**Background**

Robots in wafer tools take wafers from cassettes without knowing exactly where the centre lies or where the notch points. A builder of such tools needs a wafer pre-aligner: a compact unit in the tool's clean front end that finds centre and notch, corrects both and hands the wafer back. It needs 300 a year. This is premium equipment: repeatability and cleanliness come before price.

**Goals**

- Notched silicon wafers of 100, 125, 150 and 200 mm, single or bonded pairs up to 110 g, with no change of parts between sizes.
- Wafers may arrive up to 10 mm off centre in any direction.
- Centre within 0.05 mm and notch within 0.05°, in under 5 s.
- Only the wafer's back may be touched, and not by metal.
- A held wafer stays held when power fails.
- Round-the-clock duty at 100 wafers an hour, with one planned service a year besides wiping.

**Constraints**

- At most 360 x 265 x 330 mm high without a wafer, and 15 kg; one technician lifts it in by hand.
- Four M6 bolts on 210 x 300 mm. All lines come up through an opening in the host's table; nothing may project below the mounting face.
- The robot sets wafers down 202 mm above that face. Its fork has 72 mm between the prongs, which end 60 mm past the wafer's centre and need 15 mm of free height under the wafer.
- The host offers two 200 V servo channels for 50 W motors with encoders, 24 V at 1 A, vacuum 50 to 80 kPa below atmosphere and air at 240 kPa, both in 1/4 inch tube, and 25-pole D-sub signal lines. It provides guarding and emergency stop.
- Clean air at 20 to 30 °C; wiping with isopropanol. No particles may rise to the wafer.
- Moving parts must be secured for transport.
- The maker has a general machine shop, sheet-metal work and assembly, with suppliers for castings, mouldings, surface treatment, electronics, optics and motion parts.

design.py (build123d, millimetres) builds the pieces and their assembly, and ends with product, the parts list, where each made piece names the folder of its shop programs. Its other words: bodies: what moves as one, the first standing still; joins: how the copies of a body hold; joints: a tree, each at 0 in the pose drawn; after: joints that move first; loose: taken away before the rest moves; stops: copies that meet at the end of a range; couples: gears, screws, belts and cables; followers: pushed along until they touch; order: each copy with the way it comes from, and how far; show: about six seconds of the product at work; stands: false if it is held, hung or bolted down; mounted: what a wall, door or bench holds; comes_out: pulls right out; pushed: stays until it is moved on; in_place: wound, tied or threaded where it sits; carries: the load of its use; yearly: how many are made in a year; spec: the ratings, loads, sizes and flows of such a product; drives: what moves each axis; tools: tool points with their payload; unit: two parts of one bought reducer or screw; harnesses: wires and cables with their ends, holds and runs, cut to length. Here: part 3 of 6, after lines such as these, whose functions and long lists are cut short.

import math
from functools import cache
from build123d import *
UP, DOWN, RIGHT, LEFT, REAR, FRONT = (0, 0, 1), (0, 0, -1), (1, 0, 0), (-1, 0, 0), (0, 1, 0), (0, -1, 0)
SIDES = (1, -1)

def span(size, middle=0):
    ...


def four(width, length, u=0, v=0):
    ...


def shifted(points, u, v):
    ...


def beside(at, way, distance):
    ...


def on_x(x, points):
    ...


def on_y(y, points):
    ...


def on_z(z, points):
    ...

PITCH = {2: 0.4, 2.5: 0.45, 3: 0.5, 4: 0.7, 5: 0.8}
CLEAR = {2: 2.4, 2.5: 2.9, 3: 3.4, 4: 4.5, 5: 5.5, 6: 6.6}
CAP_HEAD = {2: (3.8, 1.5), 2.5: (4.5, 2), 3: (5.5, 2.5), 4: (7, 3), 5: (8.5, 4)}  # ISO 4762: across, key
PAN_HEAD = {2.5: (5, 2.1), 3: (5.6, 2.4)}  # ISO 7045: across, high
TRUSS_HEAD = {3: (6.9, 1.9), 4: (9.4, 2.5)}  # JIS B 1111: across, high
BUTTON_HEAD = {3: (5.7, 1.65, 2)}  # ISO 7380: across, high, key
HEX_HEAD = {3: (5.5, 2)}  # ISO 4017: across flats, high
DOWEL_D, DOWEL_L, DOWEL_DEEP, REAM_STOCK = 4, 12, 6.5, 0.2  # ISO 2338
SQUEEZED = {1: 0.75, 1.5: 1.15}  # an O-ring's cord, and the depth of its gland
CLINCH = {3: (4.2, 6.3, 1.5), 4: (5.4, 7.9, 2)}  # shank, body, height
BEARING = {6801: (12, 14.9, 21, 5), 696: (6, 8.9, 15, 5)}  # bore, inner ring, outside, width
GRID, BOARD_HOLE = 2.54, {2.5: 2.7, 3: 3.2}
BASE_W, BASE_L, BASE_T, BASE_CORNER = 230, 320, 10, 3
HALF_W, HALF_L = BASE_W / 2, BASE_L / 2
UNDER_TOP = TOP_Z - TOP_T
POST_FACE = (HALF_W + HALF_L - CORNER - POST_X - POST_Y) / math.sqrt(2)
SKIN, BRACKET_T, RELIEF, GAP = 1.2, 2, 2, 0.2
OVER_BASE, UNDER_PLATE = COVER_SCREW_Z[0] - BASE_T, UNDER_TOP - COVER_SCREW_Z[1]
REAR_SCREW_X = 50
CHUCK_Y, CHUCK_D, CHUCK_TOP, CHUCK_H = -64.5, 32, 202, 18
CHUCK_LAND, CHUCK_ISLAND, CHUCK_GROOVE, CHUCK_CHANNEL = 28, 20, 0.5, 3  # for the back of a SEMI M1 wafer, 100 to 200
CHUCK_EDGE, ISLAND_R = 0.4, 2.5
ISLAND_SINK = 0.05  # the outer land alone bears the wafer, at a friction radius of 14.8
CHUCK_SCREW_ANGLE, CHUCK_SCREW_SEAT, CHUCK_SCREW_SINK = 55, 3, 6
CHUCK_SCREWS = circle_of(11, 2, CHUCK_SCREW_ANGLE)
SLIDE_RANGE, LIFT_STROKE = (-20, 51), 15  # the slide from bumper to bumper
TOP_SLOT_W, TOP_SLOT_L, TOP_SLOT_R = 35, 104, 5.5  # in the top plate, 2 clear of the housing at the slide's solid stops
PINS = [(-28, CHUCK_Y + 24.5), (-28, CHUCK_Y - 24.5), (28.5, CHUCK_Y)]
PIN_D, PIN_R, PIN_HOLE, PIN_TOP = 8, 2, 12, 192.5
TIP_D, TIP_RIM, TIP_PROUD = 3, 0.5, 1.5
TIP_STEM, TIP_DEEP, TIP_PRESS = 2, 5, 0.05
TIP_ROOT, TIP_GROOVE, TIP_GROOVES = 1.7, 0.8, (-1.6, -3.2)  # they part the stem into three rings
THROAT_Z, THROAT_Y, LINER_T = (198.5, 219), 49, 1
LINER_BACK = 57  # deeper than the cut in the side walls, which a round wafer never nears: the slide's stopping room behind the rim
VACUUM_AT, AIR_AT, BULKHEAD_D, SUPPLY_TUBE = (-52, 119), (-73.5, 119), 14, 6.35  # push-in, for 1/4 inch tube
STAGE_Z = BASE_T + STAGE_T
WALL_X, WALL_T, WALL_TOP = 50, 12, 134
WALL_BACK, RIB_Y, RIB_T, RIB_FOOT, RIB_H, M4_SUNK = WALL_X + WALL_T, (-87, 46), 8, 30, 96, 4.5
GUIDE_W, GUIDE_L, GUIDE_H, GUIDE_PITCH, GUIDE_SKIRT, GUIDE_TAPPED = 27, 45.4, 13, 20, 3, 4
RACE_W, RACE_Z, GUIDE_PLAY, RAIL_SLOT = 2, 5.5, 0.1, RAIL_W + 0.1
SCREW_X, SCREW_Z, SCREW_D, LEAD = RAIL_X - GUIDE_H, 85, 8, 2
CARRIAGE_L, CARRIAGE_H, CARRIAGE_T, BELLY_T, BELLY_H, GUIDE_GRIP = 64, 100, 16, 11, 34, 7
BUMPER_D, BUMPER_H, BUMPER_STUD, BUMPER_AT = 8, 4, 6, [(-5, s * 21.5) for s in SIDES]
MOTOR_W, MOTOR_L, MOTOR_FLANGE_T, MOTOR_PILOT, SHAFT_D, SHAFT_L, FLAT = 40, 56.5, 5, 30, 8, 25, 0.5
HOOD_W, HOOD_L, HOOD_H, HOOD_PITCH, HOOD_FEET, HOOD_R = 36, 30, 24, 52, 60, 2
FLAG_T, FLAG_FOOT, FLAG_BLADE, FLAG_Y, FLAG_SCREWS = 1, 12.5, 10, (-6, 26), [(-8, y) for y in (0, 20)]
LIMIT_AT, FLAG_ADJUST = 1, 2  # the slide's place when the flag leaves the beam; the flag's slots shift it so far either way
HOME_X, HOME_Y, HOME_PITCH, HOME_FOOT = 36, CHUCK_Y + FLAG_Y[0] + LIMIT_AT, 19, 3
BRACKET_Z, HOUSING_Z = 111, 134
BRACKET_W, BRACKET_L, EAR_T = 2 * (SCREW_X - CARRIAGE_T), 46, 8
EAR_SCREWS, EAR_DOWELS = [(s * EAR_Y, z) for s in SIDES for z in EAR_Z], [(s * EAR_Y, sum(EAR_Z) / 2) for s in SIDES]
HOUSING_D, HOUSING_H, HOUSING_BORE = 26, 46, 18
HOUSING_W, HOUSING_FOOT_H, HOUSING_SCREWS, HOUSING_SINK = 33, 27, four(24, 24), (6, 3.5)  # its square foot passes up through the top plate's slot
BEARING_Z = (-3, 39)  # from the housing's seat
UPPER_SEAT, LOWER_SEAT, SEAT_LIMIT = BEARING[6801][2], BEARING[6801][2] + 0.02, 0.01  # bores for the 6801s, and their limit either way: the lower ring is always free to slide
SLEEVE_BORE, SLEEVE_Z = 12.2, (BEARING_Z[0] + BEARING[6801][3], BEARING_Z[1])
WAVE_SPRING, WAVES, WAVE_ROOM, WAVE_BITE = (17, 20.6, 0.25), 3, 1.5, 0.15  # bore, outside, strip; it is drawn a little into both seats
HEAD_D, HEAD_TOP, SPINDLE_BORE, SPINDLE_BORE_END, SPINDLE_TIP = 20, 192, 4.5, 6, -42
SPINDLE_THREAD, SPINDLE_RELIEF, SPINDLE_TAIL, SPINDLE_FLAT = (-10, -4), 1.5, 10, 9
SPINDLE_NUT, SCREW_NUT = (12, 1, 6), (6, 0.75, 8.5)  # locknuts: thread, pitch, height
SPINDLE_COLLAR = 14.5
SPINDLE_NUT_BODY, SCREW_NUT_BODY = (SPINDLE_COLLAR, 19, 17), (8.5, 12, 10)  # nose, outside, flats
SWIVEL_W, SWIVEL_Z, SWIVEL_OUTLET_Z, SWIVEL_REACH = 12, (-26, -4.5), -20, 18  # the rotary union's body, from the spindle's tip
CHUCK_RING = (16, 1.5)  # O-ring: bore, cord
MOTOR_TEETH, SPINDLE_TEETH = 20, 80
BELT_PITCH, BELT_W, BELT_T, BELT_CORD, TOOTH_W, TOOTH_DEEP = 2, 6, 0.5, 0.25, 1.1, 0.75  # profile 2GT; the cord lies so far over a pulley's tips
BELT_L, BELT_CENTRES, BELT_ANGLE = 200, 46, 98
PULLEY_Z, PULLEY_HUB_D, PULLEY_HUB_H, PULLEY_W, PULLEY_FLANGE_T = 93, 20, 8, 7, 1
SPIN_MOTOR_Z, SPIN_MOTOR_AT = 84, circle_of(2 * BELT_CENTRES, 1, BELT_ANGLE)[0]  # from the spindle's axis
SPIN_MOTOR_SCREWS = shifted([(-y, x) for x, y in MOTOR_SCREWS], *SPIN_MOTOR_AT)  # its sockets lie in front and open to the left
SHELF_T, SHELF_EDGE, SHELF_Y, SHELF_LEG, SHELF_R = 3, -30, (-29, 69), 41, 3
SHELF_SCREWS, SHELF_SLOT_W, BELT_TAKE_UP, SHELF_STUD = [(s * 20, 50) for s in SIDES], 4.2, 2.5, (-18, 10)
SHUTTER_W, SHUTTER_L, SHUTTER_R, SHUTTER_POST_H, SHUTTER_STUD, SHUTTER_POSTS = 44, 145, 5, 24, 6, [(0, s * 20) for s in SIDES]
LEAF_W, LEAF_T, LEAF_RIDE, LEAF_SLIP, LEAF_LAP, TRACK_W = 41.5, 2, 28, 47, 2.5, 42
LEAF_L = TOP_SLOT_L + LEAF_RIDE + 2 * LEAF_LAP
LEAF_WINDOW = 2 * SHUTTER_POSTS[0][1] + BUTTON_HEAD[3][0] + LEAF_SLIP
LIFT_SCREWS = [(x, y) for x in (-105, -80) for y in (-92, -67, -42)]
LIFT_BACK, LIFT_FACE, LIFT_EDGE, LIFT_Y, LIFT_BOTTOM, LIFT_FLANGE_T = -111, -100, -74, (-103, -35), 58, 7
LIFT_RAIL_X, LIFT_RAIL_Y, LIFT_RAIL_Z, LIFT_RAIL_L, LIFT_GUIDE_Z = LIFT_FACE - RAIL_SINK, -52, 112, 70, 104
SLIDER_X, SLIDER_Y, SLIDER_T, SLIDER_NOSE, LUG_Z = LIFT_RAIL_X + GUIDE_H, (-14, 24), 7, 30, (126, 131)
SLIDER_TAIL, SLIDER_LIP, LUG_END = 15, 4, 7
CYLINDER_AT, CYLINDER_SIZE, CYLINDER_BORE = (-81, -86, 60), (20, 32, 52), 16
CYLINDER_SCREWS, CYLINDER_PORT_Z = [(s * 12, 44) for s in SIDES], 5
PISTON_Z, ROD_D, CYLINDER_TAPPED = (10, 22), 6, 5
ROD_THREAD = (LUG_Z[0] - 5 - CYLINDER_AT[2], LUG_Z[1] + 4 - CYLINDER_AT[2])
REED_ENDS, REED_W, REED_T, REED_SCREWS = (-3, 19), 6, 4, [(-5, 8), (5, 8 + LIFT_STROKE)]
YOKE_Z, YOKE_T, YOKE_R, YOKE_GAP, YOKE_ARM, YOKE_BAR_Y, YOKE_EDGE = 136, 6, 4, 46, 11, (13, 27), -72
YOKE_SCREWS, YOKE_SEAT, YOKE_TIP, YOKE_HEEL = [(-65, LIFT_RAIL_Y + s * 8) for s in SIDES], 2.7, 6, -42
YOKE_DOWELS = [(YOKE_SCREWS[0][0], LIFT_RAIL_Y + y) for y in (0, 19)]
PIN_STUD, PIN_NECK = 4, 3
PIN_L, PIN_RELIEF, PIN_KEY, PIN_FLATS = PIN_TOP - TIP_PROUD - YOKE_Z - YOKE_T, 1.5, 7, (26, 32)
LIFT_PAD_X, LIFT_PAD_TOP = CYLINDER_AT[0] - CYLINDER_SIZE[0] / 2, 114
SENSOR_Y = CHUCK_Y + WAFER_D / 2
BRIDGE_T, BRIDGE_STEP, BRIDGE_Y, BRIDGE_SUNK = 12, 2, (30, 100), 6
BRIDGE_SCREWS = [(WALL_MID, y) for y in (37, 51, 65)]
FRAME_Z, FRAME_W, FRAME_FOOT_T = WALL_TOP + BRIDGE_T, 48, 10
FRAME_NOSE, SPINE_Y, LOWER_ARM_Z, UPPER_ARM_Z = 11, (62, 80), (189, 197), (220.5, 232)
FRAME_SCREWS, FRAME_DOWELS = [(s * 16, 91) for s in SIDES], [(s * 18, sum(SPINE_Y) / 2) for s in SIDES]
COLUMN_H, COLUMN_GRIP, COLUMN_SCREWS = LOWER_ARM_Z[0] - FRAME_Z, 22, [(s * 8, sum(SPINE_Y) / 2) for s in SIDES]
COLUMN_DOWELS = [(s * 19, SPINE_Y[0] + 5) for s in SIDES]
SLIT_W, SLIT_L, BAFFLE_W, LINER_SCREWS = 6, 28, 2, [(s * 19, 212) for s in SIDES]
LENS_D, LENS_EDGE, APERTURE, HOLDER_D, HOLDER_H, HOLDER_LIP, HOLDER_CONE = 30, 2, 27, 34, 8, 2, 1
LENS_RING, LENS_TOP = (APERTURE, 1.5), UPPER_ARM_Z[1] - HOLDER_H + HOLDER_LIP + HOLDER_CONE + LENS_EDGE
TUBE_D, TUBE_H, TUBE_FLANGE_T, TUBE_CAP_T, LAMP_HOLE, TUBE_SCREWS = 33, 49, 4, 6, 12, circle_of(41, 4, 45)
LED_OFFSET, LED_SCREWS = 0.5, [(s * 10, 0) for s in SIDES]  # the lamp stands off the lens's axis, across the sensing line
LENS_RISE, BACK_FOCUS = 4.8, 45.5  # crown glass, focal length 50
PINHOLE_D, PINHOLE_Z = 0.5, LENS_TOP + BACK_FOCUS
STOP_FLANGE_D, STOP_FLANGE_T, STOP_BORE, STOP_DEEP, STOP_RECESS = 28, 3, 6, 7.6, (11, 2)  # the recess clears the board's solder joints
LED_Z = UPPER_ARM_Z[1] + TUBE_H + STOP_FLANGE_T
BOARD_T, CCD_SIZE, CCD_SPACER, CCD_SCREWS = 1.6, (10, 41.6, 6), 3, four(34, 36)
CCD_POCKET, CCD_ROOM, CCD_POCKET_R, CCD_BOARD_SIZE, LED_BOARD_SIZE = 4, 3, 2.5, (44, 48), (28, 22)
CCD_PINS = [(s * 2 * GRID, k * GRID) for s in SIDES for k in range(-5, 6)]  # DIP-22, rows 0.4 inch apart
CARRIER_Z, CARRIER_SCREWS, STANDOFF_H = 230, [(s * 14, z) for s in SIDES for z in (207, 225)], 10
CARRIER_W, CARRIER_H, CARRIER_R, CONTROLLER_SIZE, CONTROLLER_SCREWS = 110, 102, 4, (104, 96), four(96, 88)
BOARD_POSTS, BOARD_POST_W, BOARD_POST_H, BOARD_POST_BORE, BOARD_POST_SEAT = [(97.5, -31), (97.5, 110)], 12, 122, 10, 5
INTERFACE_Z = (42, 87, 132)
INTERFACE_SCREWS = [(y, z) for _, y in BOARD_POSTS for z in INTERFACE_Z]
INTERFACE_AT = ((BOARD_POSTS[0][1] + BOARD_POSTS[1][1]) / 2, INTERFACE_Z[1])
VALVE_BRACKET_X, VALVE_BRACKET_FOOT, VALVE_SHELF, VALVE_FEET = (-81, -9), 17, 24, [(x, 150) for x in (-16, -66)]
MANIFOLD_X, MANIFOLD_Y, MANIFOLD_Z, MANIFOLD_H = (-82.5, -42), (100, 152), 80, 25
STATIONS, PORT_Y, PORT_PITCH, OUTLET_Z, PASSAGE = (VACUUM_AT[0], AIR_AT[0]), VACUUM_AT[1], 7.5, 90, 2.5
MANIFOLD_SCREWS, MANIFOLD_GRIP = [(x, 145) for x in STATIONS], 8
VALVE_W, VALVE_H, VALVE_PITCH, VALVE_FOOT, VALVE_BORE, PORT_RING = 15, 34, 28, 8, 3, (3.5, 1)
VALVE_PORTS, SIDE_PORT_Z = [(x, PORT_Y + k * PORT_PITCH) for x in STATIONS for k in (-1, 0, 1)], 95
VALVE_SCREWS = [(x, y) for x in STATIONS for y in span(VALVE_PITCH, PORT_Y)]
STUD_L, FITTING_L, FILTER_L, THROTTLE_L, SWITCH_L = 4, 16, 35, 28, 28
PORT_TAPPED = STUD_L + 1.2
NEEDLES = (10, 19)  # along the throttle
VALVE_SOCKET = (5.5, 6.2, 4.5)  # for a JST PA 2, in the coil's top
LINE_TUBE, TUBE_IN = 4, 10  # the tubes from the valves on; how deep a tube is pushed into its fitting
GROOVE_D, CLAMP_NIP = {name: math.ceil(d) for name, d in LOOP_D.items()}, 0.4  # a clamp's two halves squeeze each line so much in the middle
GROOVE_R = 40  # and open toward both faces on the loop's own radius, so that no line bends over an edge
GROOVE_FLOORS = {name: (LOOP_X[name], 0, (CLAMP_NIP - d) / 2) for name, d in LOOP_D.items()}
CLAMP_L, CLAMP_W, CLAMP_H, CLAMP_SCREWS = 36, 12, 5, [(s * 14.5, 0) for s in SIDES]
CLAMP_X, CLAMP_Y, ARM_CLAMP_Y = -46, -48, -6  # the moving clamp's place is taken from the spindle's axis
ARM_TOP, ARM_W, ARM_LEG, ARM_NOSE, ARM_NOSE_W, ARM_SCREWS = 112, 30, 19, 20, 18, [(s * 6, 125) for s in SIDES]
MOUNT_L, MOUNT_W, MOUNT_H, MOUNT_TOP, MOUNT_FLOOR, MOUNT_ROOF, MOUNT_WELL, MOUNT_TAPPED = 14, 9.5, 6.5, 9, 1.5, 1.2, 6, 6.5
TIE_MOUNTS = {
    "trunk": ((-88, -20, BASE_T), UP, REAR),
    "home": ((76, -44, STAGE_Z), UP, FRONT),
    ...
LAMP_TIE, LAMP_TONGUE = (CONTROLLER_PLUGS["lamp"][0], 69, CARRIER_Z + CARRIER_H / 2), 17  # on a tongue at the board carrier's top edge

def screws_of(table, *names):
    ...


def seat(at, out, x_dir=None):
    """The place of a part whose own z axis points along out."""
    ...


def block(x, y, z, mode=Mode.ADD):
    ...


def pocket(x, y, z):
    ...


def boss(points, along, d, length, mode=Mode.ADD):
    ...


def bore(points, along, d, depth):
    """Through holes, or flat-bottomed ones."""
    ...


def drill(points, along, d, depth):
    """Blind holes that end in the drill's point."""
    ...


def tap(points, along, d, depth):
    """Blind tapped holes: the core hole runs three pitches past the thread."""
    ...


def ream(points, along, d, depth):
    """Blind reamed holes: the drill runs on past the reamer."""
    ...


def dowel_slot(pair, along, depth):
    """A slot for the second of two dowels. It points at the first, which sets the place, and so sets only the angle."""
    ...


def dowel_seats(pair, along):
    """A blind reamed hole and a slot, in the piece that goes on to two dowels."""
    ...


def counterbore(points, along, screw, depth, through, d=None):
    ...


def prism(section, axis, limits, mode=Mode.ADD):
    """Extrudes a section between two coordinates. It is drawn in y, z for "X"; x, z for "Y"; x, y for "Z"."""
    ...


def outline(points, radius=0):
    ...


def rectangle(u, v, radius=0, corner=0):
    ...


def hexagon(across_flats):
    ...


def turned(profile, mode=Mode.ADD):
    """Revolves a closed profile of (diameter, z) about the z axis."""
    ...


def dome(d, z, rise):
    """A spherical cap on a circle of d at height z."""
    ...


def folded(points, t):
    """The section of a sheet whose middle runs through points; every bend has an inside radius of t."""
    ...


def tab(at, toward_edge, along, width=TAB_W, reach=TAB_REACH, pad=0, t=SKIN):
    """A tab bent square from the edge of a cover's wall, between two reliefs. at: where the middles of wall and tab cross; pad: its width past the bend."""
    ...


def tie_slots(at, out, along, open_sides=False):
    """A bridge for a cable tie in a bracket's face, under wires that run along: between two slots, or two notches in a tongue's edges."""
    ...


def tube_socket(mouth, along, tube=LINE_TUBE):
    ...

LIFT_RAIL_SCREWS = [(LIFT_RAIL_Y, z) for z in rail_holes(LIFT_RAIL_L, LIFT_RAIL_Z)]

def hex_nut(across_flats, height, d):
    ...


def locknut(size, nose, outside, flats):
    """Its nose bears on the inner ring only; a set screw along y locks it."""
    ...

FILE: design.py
def make_coupling_hood():
    """Guards the slide's coupling. Origin on the wall, level with the ball screw."""
    wall = (HOOD_W + SKIN) / 2
    half = [(HOOD_FEET / 2, SKIN / 2), (wall, SKIN / 2), (wall, HOOD_H + SKIN / 2)]
    with BuildPart() as hood:
        prism(folded(half + [(-x, z) for x, z in reversed(half)], SKIN), "Y", span(HOOD_L))
        fillet(hood.edges().filter_by(Axis.Z).filter_by(lambda edge: abs(edge.center().X) > HOOD_PITCH / 2), HOOD_R)
        bore([(x, 0, 0) for x in span(HOOD_PITCH)], UP, CLEAR[3], SKIN)
    return hood.part


def make_bumper():
    with BuildPart() as bumper:
        turned([(0, -BUMPER_STUD), (3, -BUMPER_STUD), (3, 0), (BUMPER_D, 0), (BUMPER_D, BUMPER_H - 1), (BUMPER_D - 2, BUMPER_H), (0, BUMPER_H)])
    return bumper.part


def make_home_sensor():
    with BuildPart() as sensor:
        block(span(25.4), span(7), (0, HOME_FOOT))
        block(span(13), span(7), (0, 12))
        pocket(span(5), span(7), (HOME_FOOT, 12))
        bore([(x, 0, 0) for x in span(HOME_PITCH)], UP, CLEAR[3], HOME_FOOT)
    return sensor.part


def make_home_flag():
    """Its front edge switches the home sensor. Origin over its blade, on the carriage's underside."""
    with BuildPart() as flag:
        prism(folded([(-FLAG_FOOT, -FLAG_T / 2), (0, -FLAG_T / 2), (0, -FLAG_BLADE)], FLAG_T), "Y", FLAG_Y)
        with BuildSketch():
            with Locations(*FLAG_SCREWS):
                SlotCenterToCenter(2 * FLAG_ADJUST, CLEAR[3], rotation=90)
        extrude(amount=-FLAG_T, mode=Mode.SUBTRACT)
    return flag.part


def make_cable_clamp():
    """Half a clamp: two alike close round the lines. Origin in the middle of the parting face."""
    with BuildPart() as clamp:
        block(span(CLAMP_L), span(CLAMP_W), (-CLAMP_H, 0))
        for name, d in GROOVE_D.items():
            with Locations(seat(beside(GROOVE_FLOORS[name], DOWN, GROOVE_R), RIGHT, DOWN)):
                Torus(GROOVE_R + d / 2, d / 2, mode=Mode.SUBTRACT)
        bore(on_z(0, CLAMP_SCREWS), DOWN, CLEAR[3], CLAMP_H)
    return clamp.part


def make_cable_arm():
    """Carries the moving end of the cable loops. Origin on its heel."""
    clamp_x, half = CLAMP_X + BRACKET_W / 2, BRACKET_T / 2
    with BuildPart() as arm:
        prism(folded([(clamp_x - ARM_NOSE, -half), (-half, -half), (-half, ARM_LEG)], BRACKET_T), "Y", span(ARM_W))
        pocket((clamp_x - ARM_NOSE, -3 * BRACKET_T), (ARM_CLAMP_Y + ARM_NOSE_W / 2, ARM_W / 2), (-BRACKET_T, 0))  # the lines rise here, behind the clamp
        bore(on_z(0, shifted(CLAMP_SCREWS, clamp_x, ARM_CLAMP_Y)), DOWN, CLINCH[3][0], BRACKET_T)
        bore(on_x(0, shifted(ARM_SCREWS, 0, -ARM_TOP)), LEFT, CLEAR[3], BRACKET_T)
    return arm.part


# ================================================================ spindle and chuck
def make_spindle_bracket():
    """Its bore centres the housing's spigot. Origin on the spindle's axis, on its underside"""
    height, half = HOUSING_Z - BRACKET_Z, BRACKET_W / 2
    dowels = on_x(half, shifted(EAR_DOWELS, 0, -BRACKET_Z))
    with BuildPart() as bracket:
        block(span(BRACKET_W), span(BRACKET_L), (0, height))
        block((half - EAR_T, half), span(CARRIAGE_L), (0, height))
        bore([(0, 0, 0)], UP, HOUSING_D, height)
        bore(on_x(half, shifted(EAR_SCREWS, 0, -BRACKET_Z)), LEFT, CLEAR[4], EAR_T)
        bore(dowels[:1], LEFT, DOWEL_D, EAR_T)  # the dowels hold the spindle upright
        dowel_slot(dowels, LEFT, DOWEL_DEEP)
        tap(on_z(height, HOUSING_SCREWS + SHUTTER_POSTS), DOWN, 3, 8)
        bore(on_x(-half, shifted(ARM_SCREWS, 0, -BRACKET_Z)), RIGHT, 3, half)
    return bracket.part


def make_spindle_housing():
    """The upper bearing stands on its shoulder; the lower one slides in its seat under the wave spring. Origin under the foot"""
    (low, high), spigot, roof = BEARING_Z, HOUSING_D - 0.02, SLEEVE_Z[0] + WAVE_ROOM
    with BuildPart() as housing:
        turned([(LOWER_SEAT + 0.6, low), (spigot - 1, low), (spigot, low + 0.5), (spigot, 0), (BRACKET_W, 0), (BRACKET_W, HOUSING_FOOT_H),
                (HOUSING_D, HOUSING_FOOT_H), (HOUSING_D, HOUSING_H - 0.5), (HOUSING_D - 1, HOUSING_H), (UPPER_SEAT + 1, HOUSING_H), (UPPER_SEAT, HOUSING_H - 1),
                (UPPER_SEAT, high), (HOUSING_BORE, high), (HOUSING_BORE, roof), (LOWER_SEAT, roof), (LOWER_SEAT, low + 0.5)])
        block(span(HOUSING_W), span(HOUSING_W), (low, HOUSING_H), Mode.INTERSECT)
        counterbore(on_z(HOUSING_FOOT_H, HOUSING_SCREWS), DOWN, 3, HOUSING_SINK[1], HOUSING_FOOT_H, d=HOUSING_SINK[0])
    return housing.part


def make_spindle():
    """Hollow from the rotary union in its tail to its head, where the O-ring lies round a spigot. Origin level with the housing's seat"""
    journal, width = BEARING[6801][0], BEARING[6801][3]
    top, shoulder, (start, end), tip = HEAD_TOP - HOUSING_Z, BEARING_Z[1] + width, SPINDLE_THREAD, SPINDLE_TIP
    root, pilot, gland = journal - 1.5 * SPINDLE_NUT[1], HEAD_D - 0.04, top - SQUEEZED[CHUCK_RING[1]]
    with BuildPart() as spindle:
        turned([(0, tip), (SPINDLE_TAIL - 1, tip), (SPINDLE_TAIL, tip + 0.5), (SPINDLE_TAIL, start - 0.25), (journal, start + 0.75), (journal, shoulder),
                (SPINDLE_COLLAR, shoulder), (SPINDLE_COLLAR, shoulder + 1), (pilot, shoulder + 1), (pilot, gland - 0.5), (pilot - 0.5, gland),
                (CHUCK_RING[0], gland), (CHUCK_RING[0], top), (0, top)])
        turned([(root, end), (journal, end), (journal, end + SPINDLE_RELIEF), (root, end + SPINDLE_RELIEF)], Mode.SUBTRACT)
        drill([(0, 0, top)], DOWN, SPINDLE_BORE, top - SPINDLE_BORE_END)
        bore([(0, 0, tip)], UP, 5 - PITCH[5], SPINDLE_BORE_END - tip)
        bore([(0, 0, tip)], UP, 5, PORT_TAPPED)
        tap(on_z(top, CHUCK_SCREWS), DOWN, 2.5, 6)
        pocket((-SPINDLE_TAIL, FLAT - SPINDLE_TAIL / 2), span(SPINDLE_TAIL), (tip, tip + SPINDLE_FLAT))
    return spindle.part


def make_spindle_sleeve():
    """The locknut clamps both inner rings on it, so that its force passes the balls by"""
    with BuildPart() as sleeve:
        boss([(0, 0, 0)], UP, SPINDLE_COLLAR, SLEEVE_Z[1] - SLEEVE_Z[0])
        bore([(0, 0, 0)], UP, SLEEVE_BORE, SLEEVE_Z[1] - SLEEVE_Z[0])
    return sleeve.part


def make_wave_spring():
    """One turn of strip with a gap. Origin midway between its two seats."""
    inside, outside, strip = WAVE_SPRING
    swing = (WAVE_ROOM - strip) / 2 + WAVE_BITE
    with BuildPart() as spring:
        for angle in range(10, 360, 10):
            with BuildSketch(Plane.XZ.rotated((0, 0, angle))):
                with Locations(((inside + outside) / 4, swing * math.sin(math.radians(WAVES * angle)))):
                    Rectangle((outside - inside) / 2, strip)
        loft()
    return spring.part


def make_spindle_locknut():
    return locknut(SPINDLE_NUT, *SPINDLE_NUT_BODY)


def make_chuck():
    """Origin on the face that takes the wafer."""
    with BuildPart() as chuck:
        socket = HEAD_TOP - CHUCK_TOP
        turned([(PASSAGE, -CHUCK_GROOVE), (CHUCK_LAND, -CHUCK_GROOVE), (CHUCK_LAND, 0), (CHUCK_D - 2 * CHUCK_EDGE, 0), (CHUCK_D, -CHUCK_EDGE),
                (CHUCK_D, -CHUCK_H), (HEAD_D + 1, -CHUCK_H), (HEAD_D, 0.5 - CHUCK_H), (HEAD_D, socket), (PASSAGE, socket)])
        with BuildSketch(Plane.XY.offset(-CHUCK_GROOVE)) as islands:  # they limit the wafer's sag round the screws; the channel between them leads the vacuum outward
            Circle(CHUCK_ISLAND / 2)
            Rectangle(CHUCK_CHANNEL, CHUCK_LAND, rotation=CHUCK_SCREW_ANGLE, mode=Mode.SUBTRACT)
            fillet(islands.edges().filter_by(GeomType.LINE).vertices(), ISLAND_R)
        extrude(amount=CHUCK_GROOVE - ISLAND_SINK)
        counterbore(on_z(0, CHUCK_SCREWS), DOWN, 2.5, CHUCK_SCREW_SEAT, -socket, d=CHUCK_SCREW_SINK)
    return chuck.part


def make_slot_shutter():
    """Travels with the spindle under the top plate, carries the leaf and closes its window. Origin on the spindle's axis."""
    with BuildPart() as shutter:
        prism(rectangle(span(SHUTTER_W), span(SHUTTER_L), radius=SHUTTER_R), "Z", (0, SKIN))
        prism(rectangle(span(HOUSING_W + 3 * GAP), span(HOUSING_W + 3 * GAP), radius=SKIN), "Z", (0, SKIN), Mode.SUBTRACT)
        bore(on_z(0, SHUTTER_POSTS), UP, CLEAR[3], SKIN)
    return shutter.part


def make_shutter_leaf():
    """Closes the ends of the slot, which the shutter can't reach inside the covers. It runs in a track in the top plate. Origin in its middle"""
    with BuildPart() as leaf:
        prism(rectangle(span(LEAF_W), span(LEAF_L), radius=TOP_SLOT_R), "Z", (0, LEAF_T))
        prism(rectangle(span(TOP_SLOT_W), span(LEAF_WINDOW), radius=LEAF_T), "Z", (0, LEAF_T), Mode.SUBTRACT)
    return leaf.part


def swivel_journal(play, mode):
    """What turns inside the rotary union's body; its bearing and seal are left out"""
    top = SWIVEL_Z[1]
    boss([(0, 0, top)], DOWN, 6 + play, 11 + play / 2, mode)
    boss([(0, 0, top - 2 + play / 2)], DOWN, 9 + play, 4 + play, mode)


def make_rotary_union_stem():
    """Origin on its gasket; the stud points up."""
    with BuildPart() as stem:
        turned([(0, STUD_L), (5, STUD_L), (5, 0), (7.5, 0), (7.5, -0.5), (6, -0.5), (6, SWIVEL_Z[1]), (0, SWIVEL_Z[1])])
        prism(hexagon(8), "Z", (SWIVEL_Z[1] + 0.5, -0.5))
        swivel_journal(0, Mode.ADD)
        bore([(0, 0, STUD_L)], DOWN, PASSAGE, STUD_L - SWIVEL_Z[0])
    return stem.part


def make_rotary_union_body():
    """Origin on the stem's gasket; the push-in end points along -x."""
    outlet = [(0, 0, SWIVEL_OUTLET_Z)]
    with BuildPart() as body:
        prism(rectangle(span(SWIVEL_W), span(SWIVEL_W), corner=1), "Z", SWIVEL_Z)
        boss(outlet, LEFT, 9, SWIVEL_REACH)
        swivel_journal(0.1, Mode.SUBTRACT)
        bore([(0, 0, 0)], DOWN, 3, 2 - SWIVEL_OUTLET_Z)
        bore(outlet, LEFT, PASSAGE, SWIVEL_REACH)
        tube_socket((-SWIVEL_REACH, 0, SWIVEL_OUTLET_Z), RIGHT)
    return body.part


# ================================================================ spin drive
def make_motor_shelf():
    """Carries the spin motor, slides in its slots to tension the belt, and keeps the rotary union from turning. Origin on the spindle's axis, on the motor's seat."""
    half, face = SHELF_T / 2, BRACKET_W / 2
    with BuildPart() as shelf:
        prism(folded([(SHELF_EDGE, half), (face - half, half), (face - half, -SHELF_LEG)], SHELF_T), "Y", SHELF_Y)
        fillet(shelf.edges().filter_by(Axis.Z).group_by(Axis.X)[0] + shelf.edges().filter_by(Axis.X).group_by(Axis.Z)[0], SHELF_R)
        bore(on_z(0, [SPIN_MOTOR_AT]), UP, MOTOR_PILOT + 2 * GAP, SHELF_T)
        bore(on_z(0, [*SPIN_MOTOR_SCREWS, SHELF_STUD]), UP, CLINCH[4][0], SHELF_T)
        prism(rectangle(span(SWIVEL_W + 1), span(SWIVEL_W + 1 + 2 * BELT_TAKE_UP), radius=half), "Z", (0, SHELF_T), Mode.SUBTRACT)
        with BuildSketch(Plane.YZ.offset(face)):
            with Locations(*shifted(SHELF_SCREWS, 0, -SPIN_MOTOR_Z)):
                SlotCenterToCenter(2 * BELT_TAKE_UP, SHELF_SLOT_W)
        extrude(amount=-SHELF_T, mode=Mode.SUBTRACT)
    return shelf.part


def tip_radius(teeth):
    return teeth * BELT_PITCH / math.tau - BELT_CORD


def pulley(teeth, shaft, flanged=False):
    """A toothed pulley with a set screw for the shaft's flat. Origin under its hub."""
    top = PULLEY_HUB_H + PULLEY_W
    with BuildPart() as wheel:
        boss([(0, 0, 0)], UP, PULLEY_HUB_D, PULLEY_HUB_H)
        with BuildSketch(Plane.XY.offset(PULLEY_HUB_H)):
            Circle(tip_radius(teeth))
            with PolarLocations(tip_radius(teeth), teeth):
                SlotOverall(2 * TOOTH_DEEP, TOOTH_W, mode=Mode.SUBTRACT)
        extrude(amount=PULLEY_W)
        if flanged:
            boss([(0, 0, top)], UP, 2 * tip_radius(teeth) + 4, PULLEY_FLANGE_T)
        bore([(0, 0, 0)], UP, shaft, top + PULLEY_FLANGE_T)
        bore([(0, 0, PULLEY_HUB_H / 2)], LEFT, 3, PULLEY_HUB_D)
    return wheel.part


def make_spin_belt():
    """Origin on the spindle's axis, the motor along x. Its teeth are left out"""
    lean = (tip_radius(SPINDLE_TEETH) - tip_radius(MOTOR_TEETH)) / BELT_CENTRES
    with BuildPart() as belt:
        with BuildSketch():
            for over, mode in ((BELT_T, Mode.ADD), (0, Mode.SUBTRACT)):
                large, small = tip_radius(SPINDLE_TEETH) + over, tip_radius(MOTOR_TEETH) + over
                (a, b), (c, d) = ([(x + r * lean, s * r * math.sqrt(1 - lean * lean)) for s in SIDES] for x, r in ((0, large), (BELT_CENTRES, small)))
                with BuildLine():
                    ThreePointArc(a, (-large, 0), b)
                    Line(b, d)
                    ThreePointArc(d, (BELT_CENTRES + small, 0), c)
                    Line(c, a)
                make_face(mode=mode)
        extrude(amount=BELT_W / 2, both=True)
    return belt.part


# ================================================================ pin lift
def make_lift_bracket():
    """Origin on the rail's centre line and seat, under the top plate"""
    def here(points):
        return shifted(points, -LIFT_RAIL_Y, -UNDER_TOP)

    back, face, edge = (x - LIFT_RAIL_X for x in (LIFT_BACK, LIFT_FACE, LIFT_EDGE))
    length, bottom = [y - LIFT_RAIL_Y for y in LIFT_Y], LIFT_BOTTOM - UNDER_TOP
    pad = LIFT_PAD_X - LIFT_RAIL_X
    with BuildPart() as bracket:
        block((back, edge), length, (-LIFT_FLANGE_T, 0))
        block((back, face), length, (bottom, 0))
        block((back, pad), (length[0], length[0] + CYLINDER_SIZE[1] + 1), (bottom, LIFT_PAD_TOP - UNDER_TOP))
        prism(rectangle(span(RAIL_SLOT), (bottom - 5, -LIFT_FLANGE_T - 1), radius=3.5), "X", (0, face), Mode.SUBTRACT)
        tap(on_z(0, shifted(LIFT_SCREWS[:3], -LIFT_RAIL_X, -LIFT_RAIL_Y)), DOWN, 4, 8)
        bore(on_z(0, shifted(LIFT_SCREWS[3:], -LIFT_RAIL_X, -LIFT_RAIL_Y)), DOWN, 4, LIFT_FLANGE_T)
        bore(on_x(0, here(LIFT_RAIL_SCREWS)), LEFT, 3, -back)
        bore(on_x(pad, here(shifted(CYLINDER_SCREWS, *CYLINDER_AT[1:]))), LEFT, 4, pad - back)
        tap([(x - LIFT_RAIL_X, y - LIFT_RAIL_Y, bottom) for x, y, _ in screws_of(TIE_MOUNTS, "reeds")], UP, 3, MOUNT_TAPPED)
    return bracket.part


def make_lift_slider():
    """Origin in the middle of the guide block's face"""
    low, lug_top, top = (z - LIFT_GUIDE_Z for z in (*LUG_Z, YOKE_Z))
    rod = (CYLINDER_AT[0] - SLIDER_X, CYLINDER_AT[1] - LIFT_RAIL_Y)
    with BuildPart() as slider:
        prism(outline([(0, -SLIDER_TAIL), (SLIDER_T, -SLIDER_TAIL), (SLIDER_T, low), (SLIDER_NOSE, low), (SLIDER_NOSE, top), (0, top)]), "Y", SLIDER_Y)
        block((-SLIDER_LIP, 0), (GUIDE_W / 2, SLIDER_Y[1]), (-SLIDER_TAIL, top))  # lies on the guide block's datum face and levels the pins
        block((0, 2 * rod[0]), (rod[1] - LUG_END, 0), (low, lug_top))
        bore(on_z(low, [rod]), UP, CLEAR[5], lug_top - low)  # the rod finds its place here, between two nuts
        bore(on_x(0, four(GUIDE_PITCH, GUIDE_PITCH)), RIGHT, CLEAR[3], SLIDER_T)
        bore(on_z(top, shifted(YOKE_SCREWS, -SLIDER_X, -LIFT_RAIL_Y)), DOWN, 3, top - low)
        bore(on_z(top, shifted(YOKE_DOWELS, -SLIDER_X, -LIFT_RAIL_Y)), DOWN, DOWEL_D, top - low)
    return slider.part


def make_pin_yoke():
    """A fork round the spindle's way, open to the front. Origin over the middle of the base"""
    inner, outer, pad = YOKE_GAP / 2, YOKE_GAP / 2 + YOKE_ARM, [LIFT_RAIL_Y + y for y in SLIDER_Y]
    left_tip, right_tip = PINS[1][1] - YOKE_TIP, PINS[2][1] - YOKE_TIP
    edge = [(-outer, left_tip), (-inner, left_tip), (-inner, YOKE_BAR_Y[0]), (inner, YOKE_BAR_Y[0]), (inner, right_tip), (outer, right_tip),
            (outer, YOKE_BAR_Y[1]), (YOKE_HEEL, YOKE_BAR_Y[1]), (YOKE_EDGE, pad[1]), (YOKE_EDGE, pad[0]), (-outer, pad[0])]
    with BuildPart() as yoke:
        prism(outline(edge, radius=YOKE_R), "Z", (0, YOKE_T))
        bore(on_z(0, PINS), UP, PIN_STUD, YOKE_T)
        bore(on_z(0, YOKE_DOWELS), UP, DOWEL_D, YOKE_T)
        counterbore(on_z(YOKE_T, YOKE_SCREWS), DOWN, 3, YOKE_T - YOKE_SEAT, YOKE_T)
    return yoke.part


def make_lift_pin():
    """Origin on its shoulder."""
    with BuildPart() as pin:
        turned([(0, -YOKE_T), (PIN_NECK, -YOKE_T), (PIN_STUD, 0.5 - YOKE_T), (PIN_STUD, -PIN_RELIEF), (PIN_NECK, -PIN_RELIEF), (PIN_NECK, 0),
                (PIN_D, 0), (PIN_D, PIN_L), (0, PIN_L)])
        fillet(pin.edges().group_by(Axis.Z)[-1], PIN_R)
        ream([(0, 0, PIN_L)], DOWN, TIP_STEM, TIP_DEEP + 0.5)
        for s in SIDES:  # spanner flats
            pocket(span(PIN_D), (s * PIN_KEY / 2, s * PIN_D), PIN_FLATS)
    return pin.part


def make_pin_tip():
    """Pressed in up to its head, which sets its height. Origin under the head."""
    stem = TIP_STEM + TIP_PRESS
    with BuildPart() as tip:
        turned([(0, -TIP_DEEP), (stem - 0.4, -TIP_DEEP), (stem, 0.5 - TIP_DEEP), (stem, 0), (TIP_D, 0), (TIP_D, TIP_RIM), (0, TIP_RIM)])
        dome(TIP_D, TIP_RIM, TIP_PROUD - TIP_RIM)
        for low, high in (span(TIP_GROOVE, z) for z in TIP_GROOVES):
            turned([(TIP_ROOT, low), (TIP_D, low), (TIP_D, high), (TIP_ROOT, high)], Mode.SUBTRACT)
    return tip.part


def make_cylinder_body():
    """Origin under its closed end."""
    thick, wide, long = CYLINDER_SIZE
    with BuildPart() as body:
        prism(rectangle(span(thick), span(wide), corner=1), "Z", (0, long))
        bore([(0, 0, PISTON_Z[0])], UP, CYLINDER_BORE, PISTON_Z[1] - PISTON_Z[0] + LIFT_STROKE)
        bore([(0, 0, long)], DOWN, ROD_D + 0.1, long - CYLINDER_PORT_Z + 2)
        bore([(0, wide / 2, CYLINDER_PORT_Z)], FRONT, 5, CYLINDER_TAPPED)
        bore([(0, 0, CYLINDER_PORT_Z)], REAR, PASSAGE, wide / 2)
        bore([(0, 0, PISTON_Z[1] + LIFT_STROKE - 1)], REAR, 1.5, wide / 2)  # the spring's side breathes here
        bore(on_x(-thick / 2, CYLINDER_SCREWS), RIGHT, CLEAR[4], thick)
        bore(on_y(-wide / 2, REED_SCREWS), REAR, 2.5, CYLINDER_TAPPED)
    return body.part


def make_cylinder_rod():
    with BuildPart() as rod:
        piston = CYLINDER_BORE - 0.1
        turned([(0, PISTON_Z[0]), (piston, PISTON_Z[0]), (piston, PISTON_Z[1]), (ROD_D, PISTON_Z[1]),
                (ROD_D, ROD_THREAD[0]), (5, ROD_THREAD[0]), (5, ROD_THREAD[1]), (0, ROD_THREAD[1])])
    return rod.part

def make_reed_switch():
    """Origin under its screw."""
    with BuildPart() as switch:
        block(REED_ENDS, span(REED_W), (0, REED_T))
        bore([(0, 0, 0)], UP, CLEAR[2.5], REED_T)
    return switch.part


# ================================================================ edge sensor and boards
def make_sensor_bridge():
    """Ties the sensor to the slide's wall. Origin over the middle of the base."""
    with BuildPart() as bridge:
        block((-FRAME_W / 2, WALL_BACK), BRIDGE_Y, (0, BRIDGE_T))
        block((-FRAME_W / 2, WALL_X), BRIDGE_Y, (-BRIDGE_STEP, 0))  # its edge lies on the rails' side of the wall
        counterbore(on_z(BRIDGE_T, BRIDGE_SCREWS), DOWN, 5, BRIDGE_SUNK, BRIDGE_T, d=9.5)
        bore(on_z(BRIDGE_T, FRAME_SCREWS), DOWN, 5, BRIDGE_T + BRIDGE_STEP)
        ream(on_z(BRIDGE_T, COLUMN_DOWELS), DOWN, DOWEL_D, DOWEL_DEEP)
        for names, along in ((("valves", "manifold"), UP), (("earth", "link"), FRONT)):
            tap([beside(at, DOWN, WALL_TOP) for at in screws_of(TIE_MOUNTS, *names)], along, 3, MOUNT_TAPPED)
    return bridge.part


def make_sensor_column():
    """Lifts the sensor frame through the top plate. Origin over the middle of the base."""
    with BuildPart() as column:
        block(span(FRAME_W), SPINE_Y, (0, COLUMN_H))
        block(span(FRAME_W), (SPINE_Y[1], BRIDGE_Y[1]), (0, FRAME_FOOT_T))
        bore(on_z(0, FRAME_SCREWS), UP, CLEAR[5], FRAME_FOOT_T)
        counterbore(on_z(0, COLUMN_SCREWS), UP, 4, COLUMN_H - COLUMN_GRIP, COLUMN_H)
        dowel_seats(on_z(0, COLUMN_DOWELS), UP)
        ream(on_z(COLUMN_H, FRAME_DOWELS), DOWN, DOWEL_D, DOWEL_DEEP)
        tap([beside(at, DOWN, FRAME_Z) for at in screws_of(TIE_MOUNTS, "CCD")], RIGHT, 3, MOUNT_TAPPED)
    return column.part


def make_sensor_frame():
    """A U: the collimator on its upper arm, the CCD under its lower. Origin on the optical axis, on its underside."""
    def here(points):
        return shifted(points, 0, -SENSOR_Y)

    nose, throat, back = (y - SENSOR_Y for y in (FRAME_NOSE, LINER_BACK + LINER_T, SPINE_Y[1]))
    sill, brow, top = (z - LOWER_ARM_Z[0] for z in (LOWER_ARM_Z[1], *UPPER_ARM_Z))
    with BuildPart() as frame:
        block(span(FRAME_W), (nose, back), (0, top))
        pocket(span(FRAME_W), (nose, throat), (sill, brow))
        bore([(0, 0, top)], DOWN, APERTURE, top - brow)
        bore([(0, 0, top)], DOWN, HOLDER_D, HOLDER_H)
        tap(on_z(top, TUBE_SCREWS), DOWN, 3, 7)
        prism(rectangle(span(CCD_SIZE[0] + CCD_ROOM), span(CCD_SIZE[1] + CCD_ROOM), radius=CCD_POCKET_R), "Z", (0, CCD_POCKET), Mode.SUBTRACT)
        prism(rectangle(span(SLIT_W), span(APERTURE), radius=CCD_POCKET_R), "Z", (0, sill), Mode.SUBTRACT)
        tap(on_z(0, CCD_SCREWS), UP, 2.5, 4.5)
        tap(on_z(0, here(COLUMN_SCREWS)), UP, 4, 9.5)
        dowel_seats(on_z(0, here(FRAME_DOWELS)), UP)
        tap(on_y(throat, shifted(LINER_SCREWS, 0, -LOWER_ARM_Z[0])), REAR, 3, 7)
        tap(on_y(back, shifted(CARRIER_SCREWS, 0, -LOWER_ARM_Z[0])), FRONT, 4, 10)
    return frame.part


def make_lens_holder():
    """The lens's curved face lies in its cone."""
    with BuildPart() as holder:
        outside, inside = HOLDER_D - 0.1, LENS_D + 0.1
        turned([(APERTURE, 0), (outside, 0), (outside, HOLDER_H), (inside, HOLDER_H), (inside, HOLDER_LIP + HOLDER_CONE), (APERTURE, HOLDER_LIP)])
    return holder.part


def make_lens():
    """Plano-convex, its flat side toward the lamp. Origin under its edge."""
    with BuildPart() as lens:
        boss([(0, 0, 0)], UP, LENS_D, LENS_EDGE)
        dome(LENS_D, 0, -LENS_RISE)
    return lens.part


def make_light_tube():
    """Holds the pinhole at the lens's focus; its spigot presses an O-ring on the lens. Origin on the flange's seat."""
    nose, spigot, roof = LENS_TOP + SQUEEZED[LENS_RING[1]] - UPPER_ARM_Z[1], LENS_D - 0.1, TUBE_H - TUBE_CAP_T
    with BuildPart() as tube:
        turned([(APERTURE, nose), (spigot, nose), (spigot, 0), (FRAME_W, 0), (FRAME_W, TUBE_FLANGE_T), (TUBE_D, TUBE_FLANGE_T),
                (TUBE_D, TUBE_H), (0, TUBE_H), (0, roof), (APERTURE, roof)])
        bore([(LED_OFFSET, 0, TUBE_H)], DOWN, LAMP_HOLE, TUBE_CAP_T)
        bore(on_z(0, TUBE_SCREWS), UP, CLEAR[3], TUBE_FLANGE_T)
        bore(on_z(TUBE_H, LED_SCREWS), DOWN, 2.5, TUBE_CAP_T)
    return tube.part


def make_pinhole_stop():
    """A cup round the LED. Its pinhole is a point source, so the wafer's shadow has a sharp edge. Origin under the LED board."""
    nose, body, (recess, deep) = PINHOLE_Z - LED_Z, LAMP_HOLE - 0.1, STOP_RECESS
    with BuildPart() as stop:
        turned([(0, nose), (body - 1, nose), (body, nose + 0.5), (body, -STOP_FLANGE_T), (STOP_FLANGE_D, -STOP_FLANGE_T), (STOP_FLANGE_D, 0), (0, 0)])
        bore([(0, 0, 0)], DOWN, recess, deep)
        drill([(0, 0, 0)], DOWN, STOP_BORE, STOP_DEEP)
        bore([(0, 0, 0)], DOWN, PINHOLE_D, -nose)
        bore(on_z(0, shifted(LED_SCREWS, -LED_OFFSET, 0)), DOWN, CLEAR[2.5], STOP_FLANGE_T)
    return stop.part


def bare_board(width, length, holes, d):
    prism(rectangle(span(width), span(length), radius=2), "Z", (0, BOARD_T))
    bore(on_z(0, holes), UP, d, BOARD_T)


def make_led_board():
    with BuildPart() as board:
        bare_board(*LED_BOARD_SIZE, LED_SCREWS, BOARD_HOLE[2.5])
        bore([(x, 0, 0) for x in span(GRID, LED_OFFSET)], UP, 0.9, BOARD_T)
    return board.part


def make_ccd_board():
    with BuildPart() as board:
        bare_board(*CCD_BOARD_SIZE, CCD_SCREWS, BOARD_HOLE[2.5])
        bore(on_z(0, CCD_PINS), UP, 0.8, BOARD_T)
    return board.part


def make_controller_board():
    with BuildPart() as board:
        bare_board(*CONTROLLER_SIZE, CONTROLLER_SCREWS, BOARD_HOLE[3])
    return board.part


def make_interface_board():
    holes = shifted(INTERFACE_SCREWS, -INTERFACE_AT[0], -INTERFACE_AT[1])
    with BuildPart() as board:
        bare_board(2 * holes[-1][0] + BOARD_POST_W, 2 * holes[-1][1] + 10, holes, BOARD_HOLE[3])
    return board.part


def make_led():
    with BuildPart() as led:
        turned([(0, 0), (5.8, 0), (5.8, 1), (5, 1), (5, 6.1), (0, 6.1)])
        dome(5, 6.1, 2.5)
        for x in span(GRID):
            block(span(0.5, x), span(0.5), (-4, 0))
    return led.part


def make_ccd():
    with BuildPart() as ccd:
        block(span(CCD_SIZE[0]), span(CCD_SIZE[1]), (0, CCD_SIZE[2] - 0.7))
        block(span(CCD_SIZE[0] - 1), span(CCD_SIZE[1] - 4), (0, CCD_SIZE[2]))
        for x, y in CCD_PINS:
            block(span(0.3, x), span(0.5, y), (-3, 3))
    return ccd.part


def make_board_carrier():
    """The lamp's lead is tied to a tongue that is bent forward from its top edge."""
    with BuildPart() as carrier:
        prism(rectangle(span(CARRIER_W), span(CARRIER_H), radius=CARRIER_R), "Z", (0, BRACKET_T))
        tab((-LAMP_TIE[0], (CARRIER_H - BRACKET_T) / 2, BRACKET_T / 2), REAR, DOWN, reach=LAMP_TONGUE, t=BRACKET_T)
        tie_slots((-LAMP_TIE[0], CARRIER_H / 2, LAMP_TIE[1] - SPINE_Y[1]), REAR, UP, open_sides=True)
        bore(on_z(0, CONTROLLER_SCREWS), UP, CLINCH[3][0], BRACKET_T)
        bore(on_z(0, shifted(CARRIER_SCREWS, 0, -CARRIER_Z)), UP, CLEAR[4], BRACKET_T)
    return carrier.part


def make_board_post():
    with BuildPart() as post:
        block(span(BOARD_POST_W), span(BOARD_POST_W), (0, BOARD_POST_H))
        tap([(0, 0, 0)], UP, 4, 14)
        bore([(BOARD_POST_W / 2, 0, z - STAGE_Z) for z in INTERFACE_Z], LEFT, 3, BOARD_POST_W)
    return post.part


# ================================================================ valves
def make_valve_bracket():
    """Carries the manifold and backs the rear cover. Origin on its heel, in the middle of the base's rear edge."""
    half, height = BRACKET_T / 2, MANIFOLD_Z - BASE_T
    with BuildPart() as bracket:
        prism(folded([(-VALVE_BRACKET_FOOT, half), (-half, half), (-half, height - half), (-VALVE_SHELF, height - half)], BRACKET_T), "X", VALVE_BRACKET_X)
        bore(on_z(0, shifted(VALVE_FEET, 0, -HALF_L)), UP, CLEAR[4], BRACKET_T)
        bore(on_z(height, shifted(MANIFOLD_SCREWS, 0, -HALF_L)), DOWN, CLINCH[4][0], BRACKET_T)
        bore([(-REAR_SCREW_X, 0, OVER_BASE)], FRONT, CLINCH[4][0], BRACKET_T)
    return bracket.part


def make_manifold():
    """Two stations, each with supply from below, outlet to the front and vent to the side. Origin at the vacuum inlet."""
    def here(points):
        return shifted(points, -STATIONS[0], -PORT_Y)

    def port(points, along, depth):
        bore(points, along, PASSAGE, depth)
        tap(points, along, 5, PORT_TAPPED)

    (left, front), (right, rear) = here(zip(MANIFOLD_X, MANIFOLD_Y))
    inlets, level, side = here([VACUUM_AT, AIR_AT]), OUTLET_Z - MANIFOLD_Z, SIDE_PORT_Z - MANIFOLD_Z
    with BuildPart() as manifold:
        block((left, right), (front, rear), (0, MANIFOLD_H))
        drill(on_z(MANIFOLD_H, shifted(inlets, 0, -PORT_PITCH) + shifted(inlets, 0, PORT_PITCH)), DOWN, VALVE_BORE, MANIFOLD_H - level + 2)
        bore(on_z(MANIFOLD_H, here(VALVE_PORTS)), DOWN, PORT_RING[0] + 2 * PORT_RING[1], SQUEEZED[PORT_RING[1]])
        port(on_z(0, inlets), UP, MANIFOLD_H)
        port([(x, front, level) for x, _ in inlets], REAR, -PORT_PITCH - front)
        port([(right, y, side) for y in span(2 * PORT_PITCH)], LEFT, right)  # vacuum switch, and the vacuum valve's vent
        port([(left, PORT_PITCH, side)], RIGHT, inlets[1][0] - left)
        tap(on_z(MANIFOLD_H, here(VALVE_SCREWS)), DOWN, 2.5, 5.5)
        counterbore(on_z(MANIFOLD_H, here(MANIFOLD_SCREWS)), DOWN, 4, MANIFOLD_H - MANIFOLD_GRIP, MANIFOLD_H)
    return manifold.part


def make_solenoid_valve():
    """Origin on its gasket, at the supply port. Both valves are drawn open from supply to outlet"""
    with BuildPart() as valve:
        block(span(VALVE_W), span(VALVE_PITCH + 7), (0, VALVE_FOOT))
        prism(rectangle(span(VALVE_W), span(21), radius=2), "Z", (VALVE_FOOT, VALVE_H))
        bore([(0, k * PORT_PITCH, 0) for k in (-1, 0, 1)], UP, VALVE_BORE, 6)
        bore([(0, 0, 4)], FRONT, PASSAGE, PORT_PITCH)
        bore([(0, y, 0) for y in span(VALVE_PITCH)], UP, CLEAR[2.5], VALVE_FOOT)
        pocket(span(VALVE_SOCKET[0]), span(VALVE_SOCKET[1]), (VALVE_H - VALVE_SOCKET[2], VALVE_H))
    return valve.part


def fitting(d, length, key, tube=LINE_TUBE):
    """A straight part with an M5 stud and a push-in end. Origin on its gasket."""
    with BuildPart() as part:
        turned([(0, -STUD_L), (5, -STUD_L), (5, 0), (key - 1, 0), (key - 1, 4), (d, 4), (d, length - 2), (d - 3, length - 2),
                (d - 3, length - 1), (d, length - 1), (d, length), (0, length)])
        prism(hexagon(key), "Z", (0.5, 4))
        bore([(0, 0, -STUD_L)], UP, PASSAGE, length + STUD_L)
        tube_socket((0, 0, length), DOWN, tube)
    return part.part


def make_throttle():
    """One needle meters the air in and one out, so that the pins both lift the wafer and set it down gently. Origin on its gasket."""
    with BuildPart() as throttle:
        add(fitting(9, THROTTLE_L, 8))
        for d, start, end in ((7, 2.5, 8), (2.5, 8, 11), (6, 11, 14)):  # bonnet, needle, knob
            boss([(start, 0, z) for z in NEEDLES], RIGHT, d, end - start)
    return throttle.part


def make_vent_filter():
    """Origin on its gasket."""
    with BuildPart() as vent:
        turned([(0, -STUD_L), (5, -STUD_L), (5, 0), (7, 0), (7, 3), (6, 8.5), (0, 8.5)])
        prism(hexagon(8), "Z", (0.5, 3))
        bore([(0, 0, -STUD_L)], UP, PASSAGE, STUD_L + 7)
    return vent.part


def make_vacuum_switch():
    with BuildPart() as switch:
        turned([(0, -STUD_L), (5, -STUD_L), (5, 0), (9, 0), (9, 5), (13, 5), (13, SWITCH_L), (0, SWITCH_L)])
        prism(hexagon(10), "Z", (0.5, 5))
        bore([(0, 0, -STUD_L)], UP, 2, 8)
    return switch.part


# ================================================================ standard parts
def shank(d, length):
    return [(d, 0), (d, 0.12 * d - length), (0.76 * d, -length), (0, -length)]


def cross_recess(d, top):
    for plane in ("X", "Y"):
        prism(outline([(-0.55 * d, top), (-0.15 * d, top - 0.5 * d), (0.15 * d, top - 0.5 * d), (0.55 * d, top)]), plane, span(0.24 * d), Mode.SUBTRACT)


@cache
def cap_screw(d, length):
    head, key = CAP_HEAD[d]
    with BuildPart() as screw:
        turned([(0, d), (0.9 * head, d), (head, 0.9 * d), (head, 0), *shank(d, length)])
        prism(hexagon(key), "Z", (0.45 * d, d), Mode.SUBTRACT)
    return screw.part


@cache
def pan_screw(d, length):
    head, high = PAN_HEAD[d]
    with BuildPart() as screw:
        turned([(0, high), (head, high), (head, 0), *shank(d, length)])
        fillet(screw.edges().group_by(Axis.Z)[-1], 0.55 * high)
        cross_recess(d, high)
    return screw.part


@cache
def truss_screw(d, length):
    head, high = TRUSS_HEAD[d]
    with BuildPart() as screw:
        turned([(0, 0.4), (head, 0.4), (head, 0), *shank(d, length)])
        dome(head, 0.4, high - 0.4)
        cross_recess(d, high)
    return screw.part


@cache
def button_screw(d, length):
    head, high, key = BUTTON_HEAD[d]
    with BuildPart() as screw:
        turned([(0, 0.25), (head, 0.25), (head, 0), *shank(d, length)])
        dome(head, 0.25, high - 0.1)
        prism(hexagon(key), "Z", (0.35 * high, d), Mode.SUBTRACT)
    return screw.part


@cache
def hexagon_bolt(d, length):
    flats, high = HEX_HEAD[d]
    with BuildPart() as bolt:
        add(hex_nut(flats, high, d))
        turned([(0, high), (d, high), *shank(d, length)])
    return bolt.part


@cache
def set_screw(d, length):
    with BuildPart() as screw:
        turned([(0, 0), *shank(d, length)])
        prism(hexagon(d / 2), "Z", (-0.39 * length, 0), Mode.SUBTRACT)
    return screw.part


@cache
def ring(inside, outside, height):
    with BuildPart() as part:
        turned([(inside, 0), (outside, 0), (outside, height), (inside, height)])
    return part.part


@cache
def clinch_nut(d):
    neck, body, height = CLINCH[d]
    with BuildPart() as nut:
        turned([(d, -0.9), (neck, -0.9), (neck, 0), (body, 0), (body, height), (d, height)])
    return nut.part


@cache
def o_ring(inside, cord):
    with BuildPart() as part:
        Torus((inside + cord) / 2, cord / 2)
    return part.part


def inner_ring(number):
    inside, shoulder, _, width = BEARING[number]
    return ring(inside, shoulder, width)


def outer_ring(number):
    _, shoulder, outside, width = BEARING[number]
    return ring(shoulder + 0.1, outside, width)


def make_dowel():
    with BuildPart() as dowel:
        boss([(0, 0, 0)], UP, DOWEL_D, DOWEL_L)
        chamfer(dowel.edges().filter_by(GeomType.CIRCLE), 0.4)
    return dowel.part


# ================================================================ fastenings: name -> (piece, seats, the way the heads face)
def at_chuck(points):
    return shifted(points, 0, CHUCK_Y)


def at_sensor(points):
    return shifted(points, 0, SENSOR_Y)


WING = (POST_FACE + SKIN) / math.sqrt(2)
CCD_BOARD_Z = LOWER_ARM_Z[0] - CCD_SPACER - BOARD_T
CONTROLLER_Y = SPINE_Y[1] + STANDOFF_H
FLAG_Z = SCREW_Z - CARRIAGE_H / 2
REED_Y = CYLINDER_AT[1] - CYLINDER_SIZE[1] / 2
